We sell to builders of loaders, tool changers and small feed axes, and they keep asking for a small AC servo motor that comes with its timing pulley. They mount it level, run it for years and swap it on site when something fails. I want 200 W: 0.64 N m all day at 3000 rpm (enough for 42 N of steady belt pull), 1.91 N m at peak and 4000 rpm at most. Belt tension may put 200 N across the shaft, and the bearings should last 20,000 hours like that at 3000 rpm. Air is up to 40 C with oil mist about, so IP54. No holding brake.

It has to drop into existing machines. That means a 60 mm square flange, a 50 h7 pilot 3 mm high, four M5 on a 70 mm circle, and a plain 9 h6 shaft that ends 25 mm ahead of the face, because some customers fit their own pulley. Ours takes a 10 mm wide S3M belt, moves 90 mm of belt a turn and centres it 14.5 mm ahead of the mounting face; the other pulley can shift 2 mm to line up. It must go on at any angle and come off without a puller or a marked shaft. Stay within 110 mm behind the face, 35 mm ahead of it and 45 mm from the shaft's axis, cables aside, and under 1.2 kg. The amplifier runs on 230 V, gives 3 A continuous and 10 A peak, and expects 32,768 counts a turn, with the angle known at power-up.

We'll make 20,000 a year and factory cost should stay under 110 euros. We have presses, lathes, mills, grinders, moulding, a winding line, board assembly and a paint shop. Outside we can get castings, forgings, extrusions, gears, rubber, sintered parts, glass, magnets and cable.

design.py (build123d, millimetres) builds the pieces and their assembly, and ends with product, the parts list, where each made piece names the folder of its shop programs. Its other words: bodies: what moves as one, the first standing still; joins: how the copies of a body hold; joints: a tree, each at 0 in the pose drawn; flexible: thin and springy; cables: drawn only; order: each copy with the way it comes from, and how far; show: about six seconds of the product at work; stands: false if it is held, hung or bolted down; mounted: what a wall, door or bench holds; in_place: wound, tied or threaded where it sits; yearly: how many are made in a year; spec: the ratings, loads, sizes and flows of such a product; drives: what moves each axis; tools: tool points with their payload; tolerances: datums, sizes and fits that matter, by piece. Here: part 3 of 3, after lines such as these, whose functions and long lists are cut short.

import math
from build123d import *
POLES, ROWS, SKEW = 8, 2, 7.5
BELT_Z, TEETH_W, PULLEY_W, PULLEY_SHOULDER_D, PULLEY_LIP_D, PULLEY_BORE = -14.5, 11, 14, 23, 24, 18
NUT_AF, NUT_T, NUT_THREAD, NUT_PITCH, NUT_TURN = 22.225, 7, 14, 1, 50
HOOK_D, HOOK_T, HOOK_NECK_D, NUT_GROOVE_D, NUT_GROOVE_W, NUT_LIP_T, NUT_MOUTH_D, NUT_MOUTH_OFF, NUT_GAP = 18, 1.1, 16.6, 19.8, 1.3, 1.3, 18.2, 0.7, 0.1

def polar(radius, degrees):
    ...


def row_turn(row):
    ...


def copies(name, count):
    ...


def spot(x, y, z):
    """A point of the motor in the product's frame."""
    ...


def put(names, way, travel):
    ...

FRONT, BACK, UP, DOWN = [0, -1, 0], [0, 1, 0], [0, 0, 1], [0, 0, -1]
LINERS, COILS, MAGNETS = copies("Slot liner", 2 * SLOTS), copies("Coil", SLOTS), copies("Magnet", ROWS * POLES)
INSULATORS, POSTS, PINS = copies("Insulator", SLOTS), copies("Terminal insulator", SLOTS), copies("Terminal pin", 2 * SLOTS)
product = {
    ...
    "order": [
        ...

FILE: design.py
        # The core is wound opened out, then rolled shut round a mandrel in a ring, in which it gets its board and is potted
        {"group": "stator", "steps": [
            {"put": ["@core"]}, put(LINERS[::2], BACK, 35), put(LINERS[1::2], BACK, 35), put(INSULATORS, FRONT, 10), put(POSTS, BACK, 10), put(PINS, BACK, 10),
            {"put": COILS, "in_place": "wound"}, put("@connection board", BACK, 10), {"put": ["Stator resin-1"], "in_place": "poured"}]},
        {"group": "rear end", "steps": [
            {"put": ["Rear bracket-1"]}, put("Rear O-ring-1", FRONT, 10), put("Bearing spacer-1", FRONT, 20), put("Wave washer-1", FRONT, 20)]},
        {"group": "front end", "steps": [
            {"put": ["Front bracket-1"]}, put("Front O-ring-1", BACK, 10), put(["Front bearing outer-1", "Front bearing inner-1"], FRONT, 20),
            put("Bore circlip-1", FRONT, 15)]},
        {"group": "rotor", "steps": [
            {"put": ["Shaft-1"]}, put("Balance plate-1", BACK, 45), put("@front pack", BACK, 45), put("@rear pack", BACK, 30),
            *[put(name, [-polar(1, a)[0], 0, polar(1, a)[1]], 10) for k, name in enumerate(MAGNETS) for a in [row_turn(k // POLES) + k * 360 / POLES]],
            put("Balance plate-2", BACK, 25), {"put": ["Magnet band-1"], "in_place": "wound"},
            put(["Rear bearing outer-1", "Rear bearing inner-1"], BACK, 20), put("@front end", FRONT, 45), put("Shaft circlip-1", FRONT, 35)]},
        # The reticle is lined up on the board's dowel holes under a camera
        {"group": "detector", "steps": [{"put": ["Detector board-1"]}, put(["Detector-1", "Pin header-1"], BACK, 10), put("Fixed slit-1", BACK, 5)]},
        # The lamp is soldered in a jig that holds it LAMP_LIFT off the board
        {"group": "main board", "steps": [{"put": ["Main board-1"]}, put("Lead socket-1", BACK, 5), put("Lamp-1", FRONT, 5)]},
        # With the shaft backed at its tang, the hub is pressed on until it stands DISC_GAP over the reticle as measured;
        # the disc is then centred on it to 0.005, turning under the camera, and bonded
        {"group": "encoder", "steps": [
            {"put": ["Encoder housing-1"]}, put(copies("Dowel", 2), BACK, 10), put(["Encoder bearing outer-1", "Encoder bearing inner-1"], FRONT, 10),
            put(["Encoder bearing outer-2", "Encoder bearing inner-2"], BACK, 10), put("@detector", BACK, 10), put(copies("Detector screw", 2), BACK, 15),
            put("Encoder shaft-1", BACK, 30), put("Encoder circlip-1", FRONT, 10), put("Disc hub-1", BACK, 15), put("Code disc-1", BACK, 15),
            put("Holder ring-1", BACK, 20), put("@main board", BACK, 15), put(copies("Holder screw", 2), BACK, 20)]},
        {"group": "cap", "steps": [
            {"put": ["Cap-1"]}, put("Encoder sleeve-1", UP, 12), put("Encoder clamp-1", UP, 12), put(copies("Clamp screw", 2), UP, 15)]},
        {"group": "nut", "steps": [
            {"put": ["Cone ring-1"]}, {"put": ["Nut-1"], "path": [[polar(NUT_MOUTH_OFF, NUT_TURN)[0], 0, -polar(NUT_MOUTH_OFF, NUT_TURN)[1]], [0, -5, 0]]}]},
        {"group": "pulley", "steps": [
            {"put": ["Pulley-1"]}, put("Pulley flange-1", FRONT, 8), put("Pulley flange-2", BACK, 8), put("@nut", FRONT, 20), put("Taper sleeve-1", BACK, 30)]},
        {"put": ["Frame-1"]}, put("Stator key-1", DOWN, 5), put("@stator", BACK, 45), put("@rear end", BACK, 22), put("@rotor", FRONT, 65),
        put(copies("Tie screw", 4), FRONT, 55), put("Lip seal-1", FRONT, 30),
        put("Earth tag-1", BACK, 25), put("Lock washer-1", BACK, 25), put("Earth screw-1", BACK, 25),
        put("Stator plug-1", UP, 15), put("Power sleeve-1", UP, 12), put("Power outlet-1", UP, 12), put(copies("Outlet screw", 2), UP, 15),
        # The encoder's pilot enters first, and a screwdriver turns its tang into the slot. On the test bench direct current from U to V and W
        # then draws the rotor onto a pole, and the main board stores that angle as its zero
        put("Coupling disc-1", BACK, 28), put("@encoder", BACK, 25), put(copies("Housing screw", 3), BACK, 25),
        put("Gasket-1", BACK, 40), put(copies("Limiter", 4), BACK, 10), put("Lead plug-1", DOWN, 6), put("@cap", BACK, 45),
        put(copies("Cap screw", 4), BACK, 50), put("Warning label-1", [1, 0, 0], 10), put("Warning label-2", [-1, 0, 0], 10),
        put(["Encoder plug-1", "Power plug-1"], UP, 20), put("@pulley", FRONT, 25),
    ],
    "show": [{"move": {"shaft": 720}, "seconds": 2}, {"move": {"shaft": 0}, "seconds": 1.6},
             *[{"move": {"shaft": angle}, "seconds": 0.8} for angle in (120, 240, 360)]],
    "stands": False,
    "mounted": ["Front bracket-1"],
    "spec": {
        "grams": 1060,  # 1.0 kg of motor, and 60 g, an estimate, for pulley and bushing
        # Shut: 42 W of heat (32 of it from the hot copper) leave by resin, core and frame, most of it through the flange into the machine;
        # on a 250 mm plate in air of 40 C the frame reaches 92 C, so the encoder's chips are 125 C grades
        "volts": 230, "watts": 200, "ip": 54,
        "mates": [["Front bracket-1", "PCD 70"]],
        "loads": [{"on": "Pulley-1", "newtons": 200, "way": DOWN, "at": spot(0, 0, BELT_Z)}, {"joint": "shaft", "newton_metres": 1.91}],
    },
}
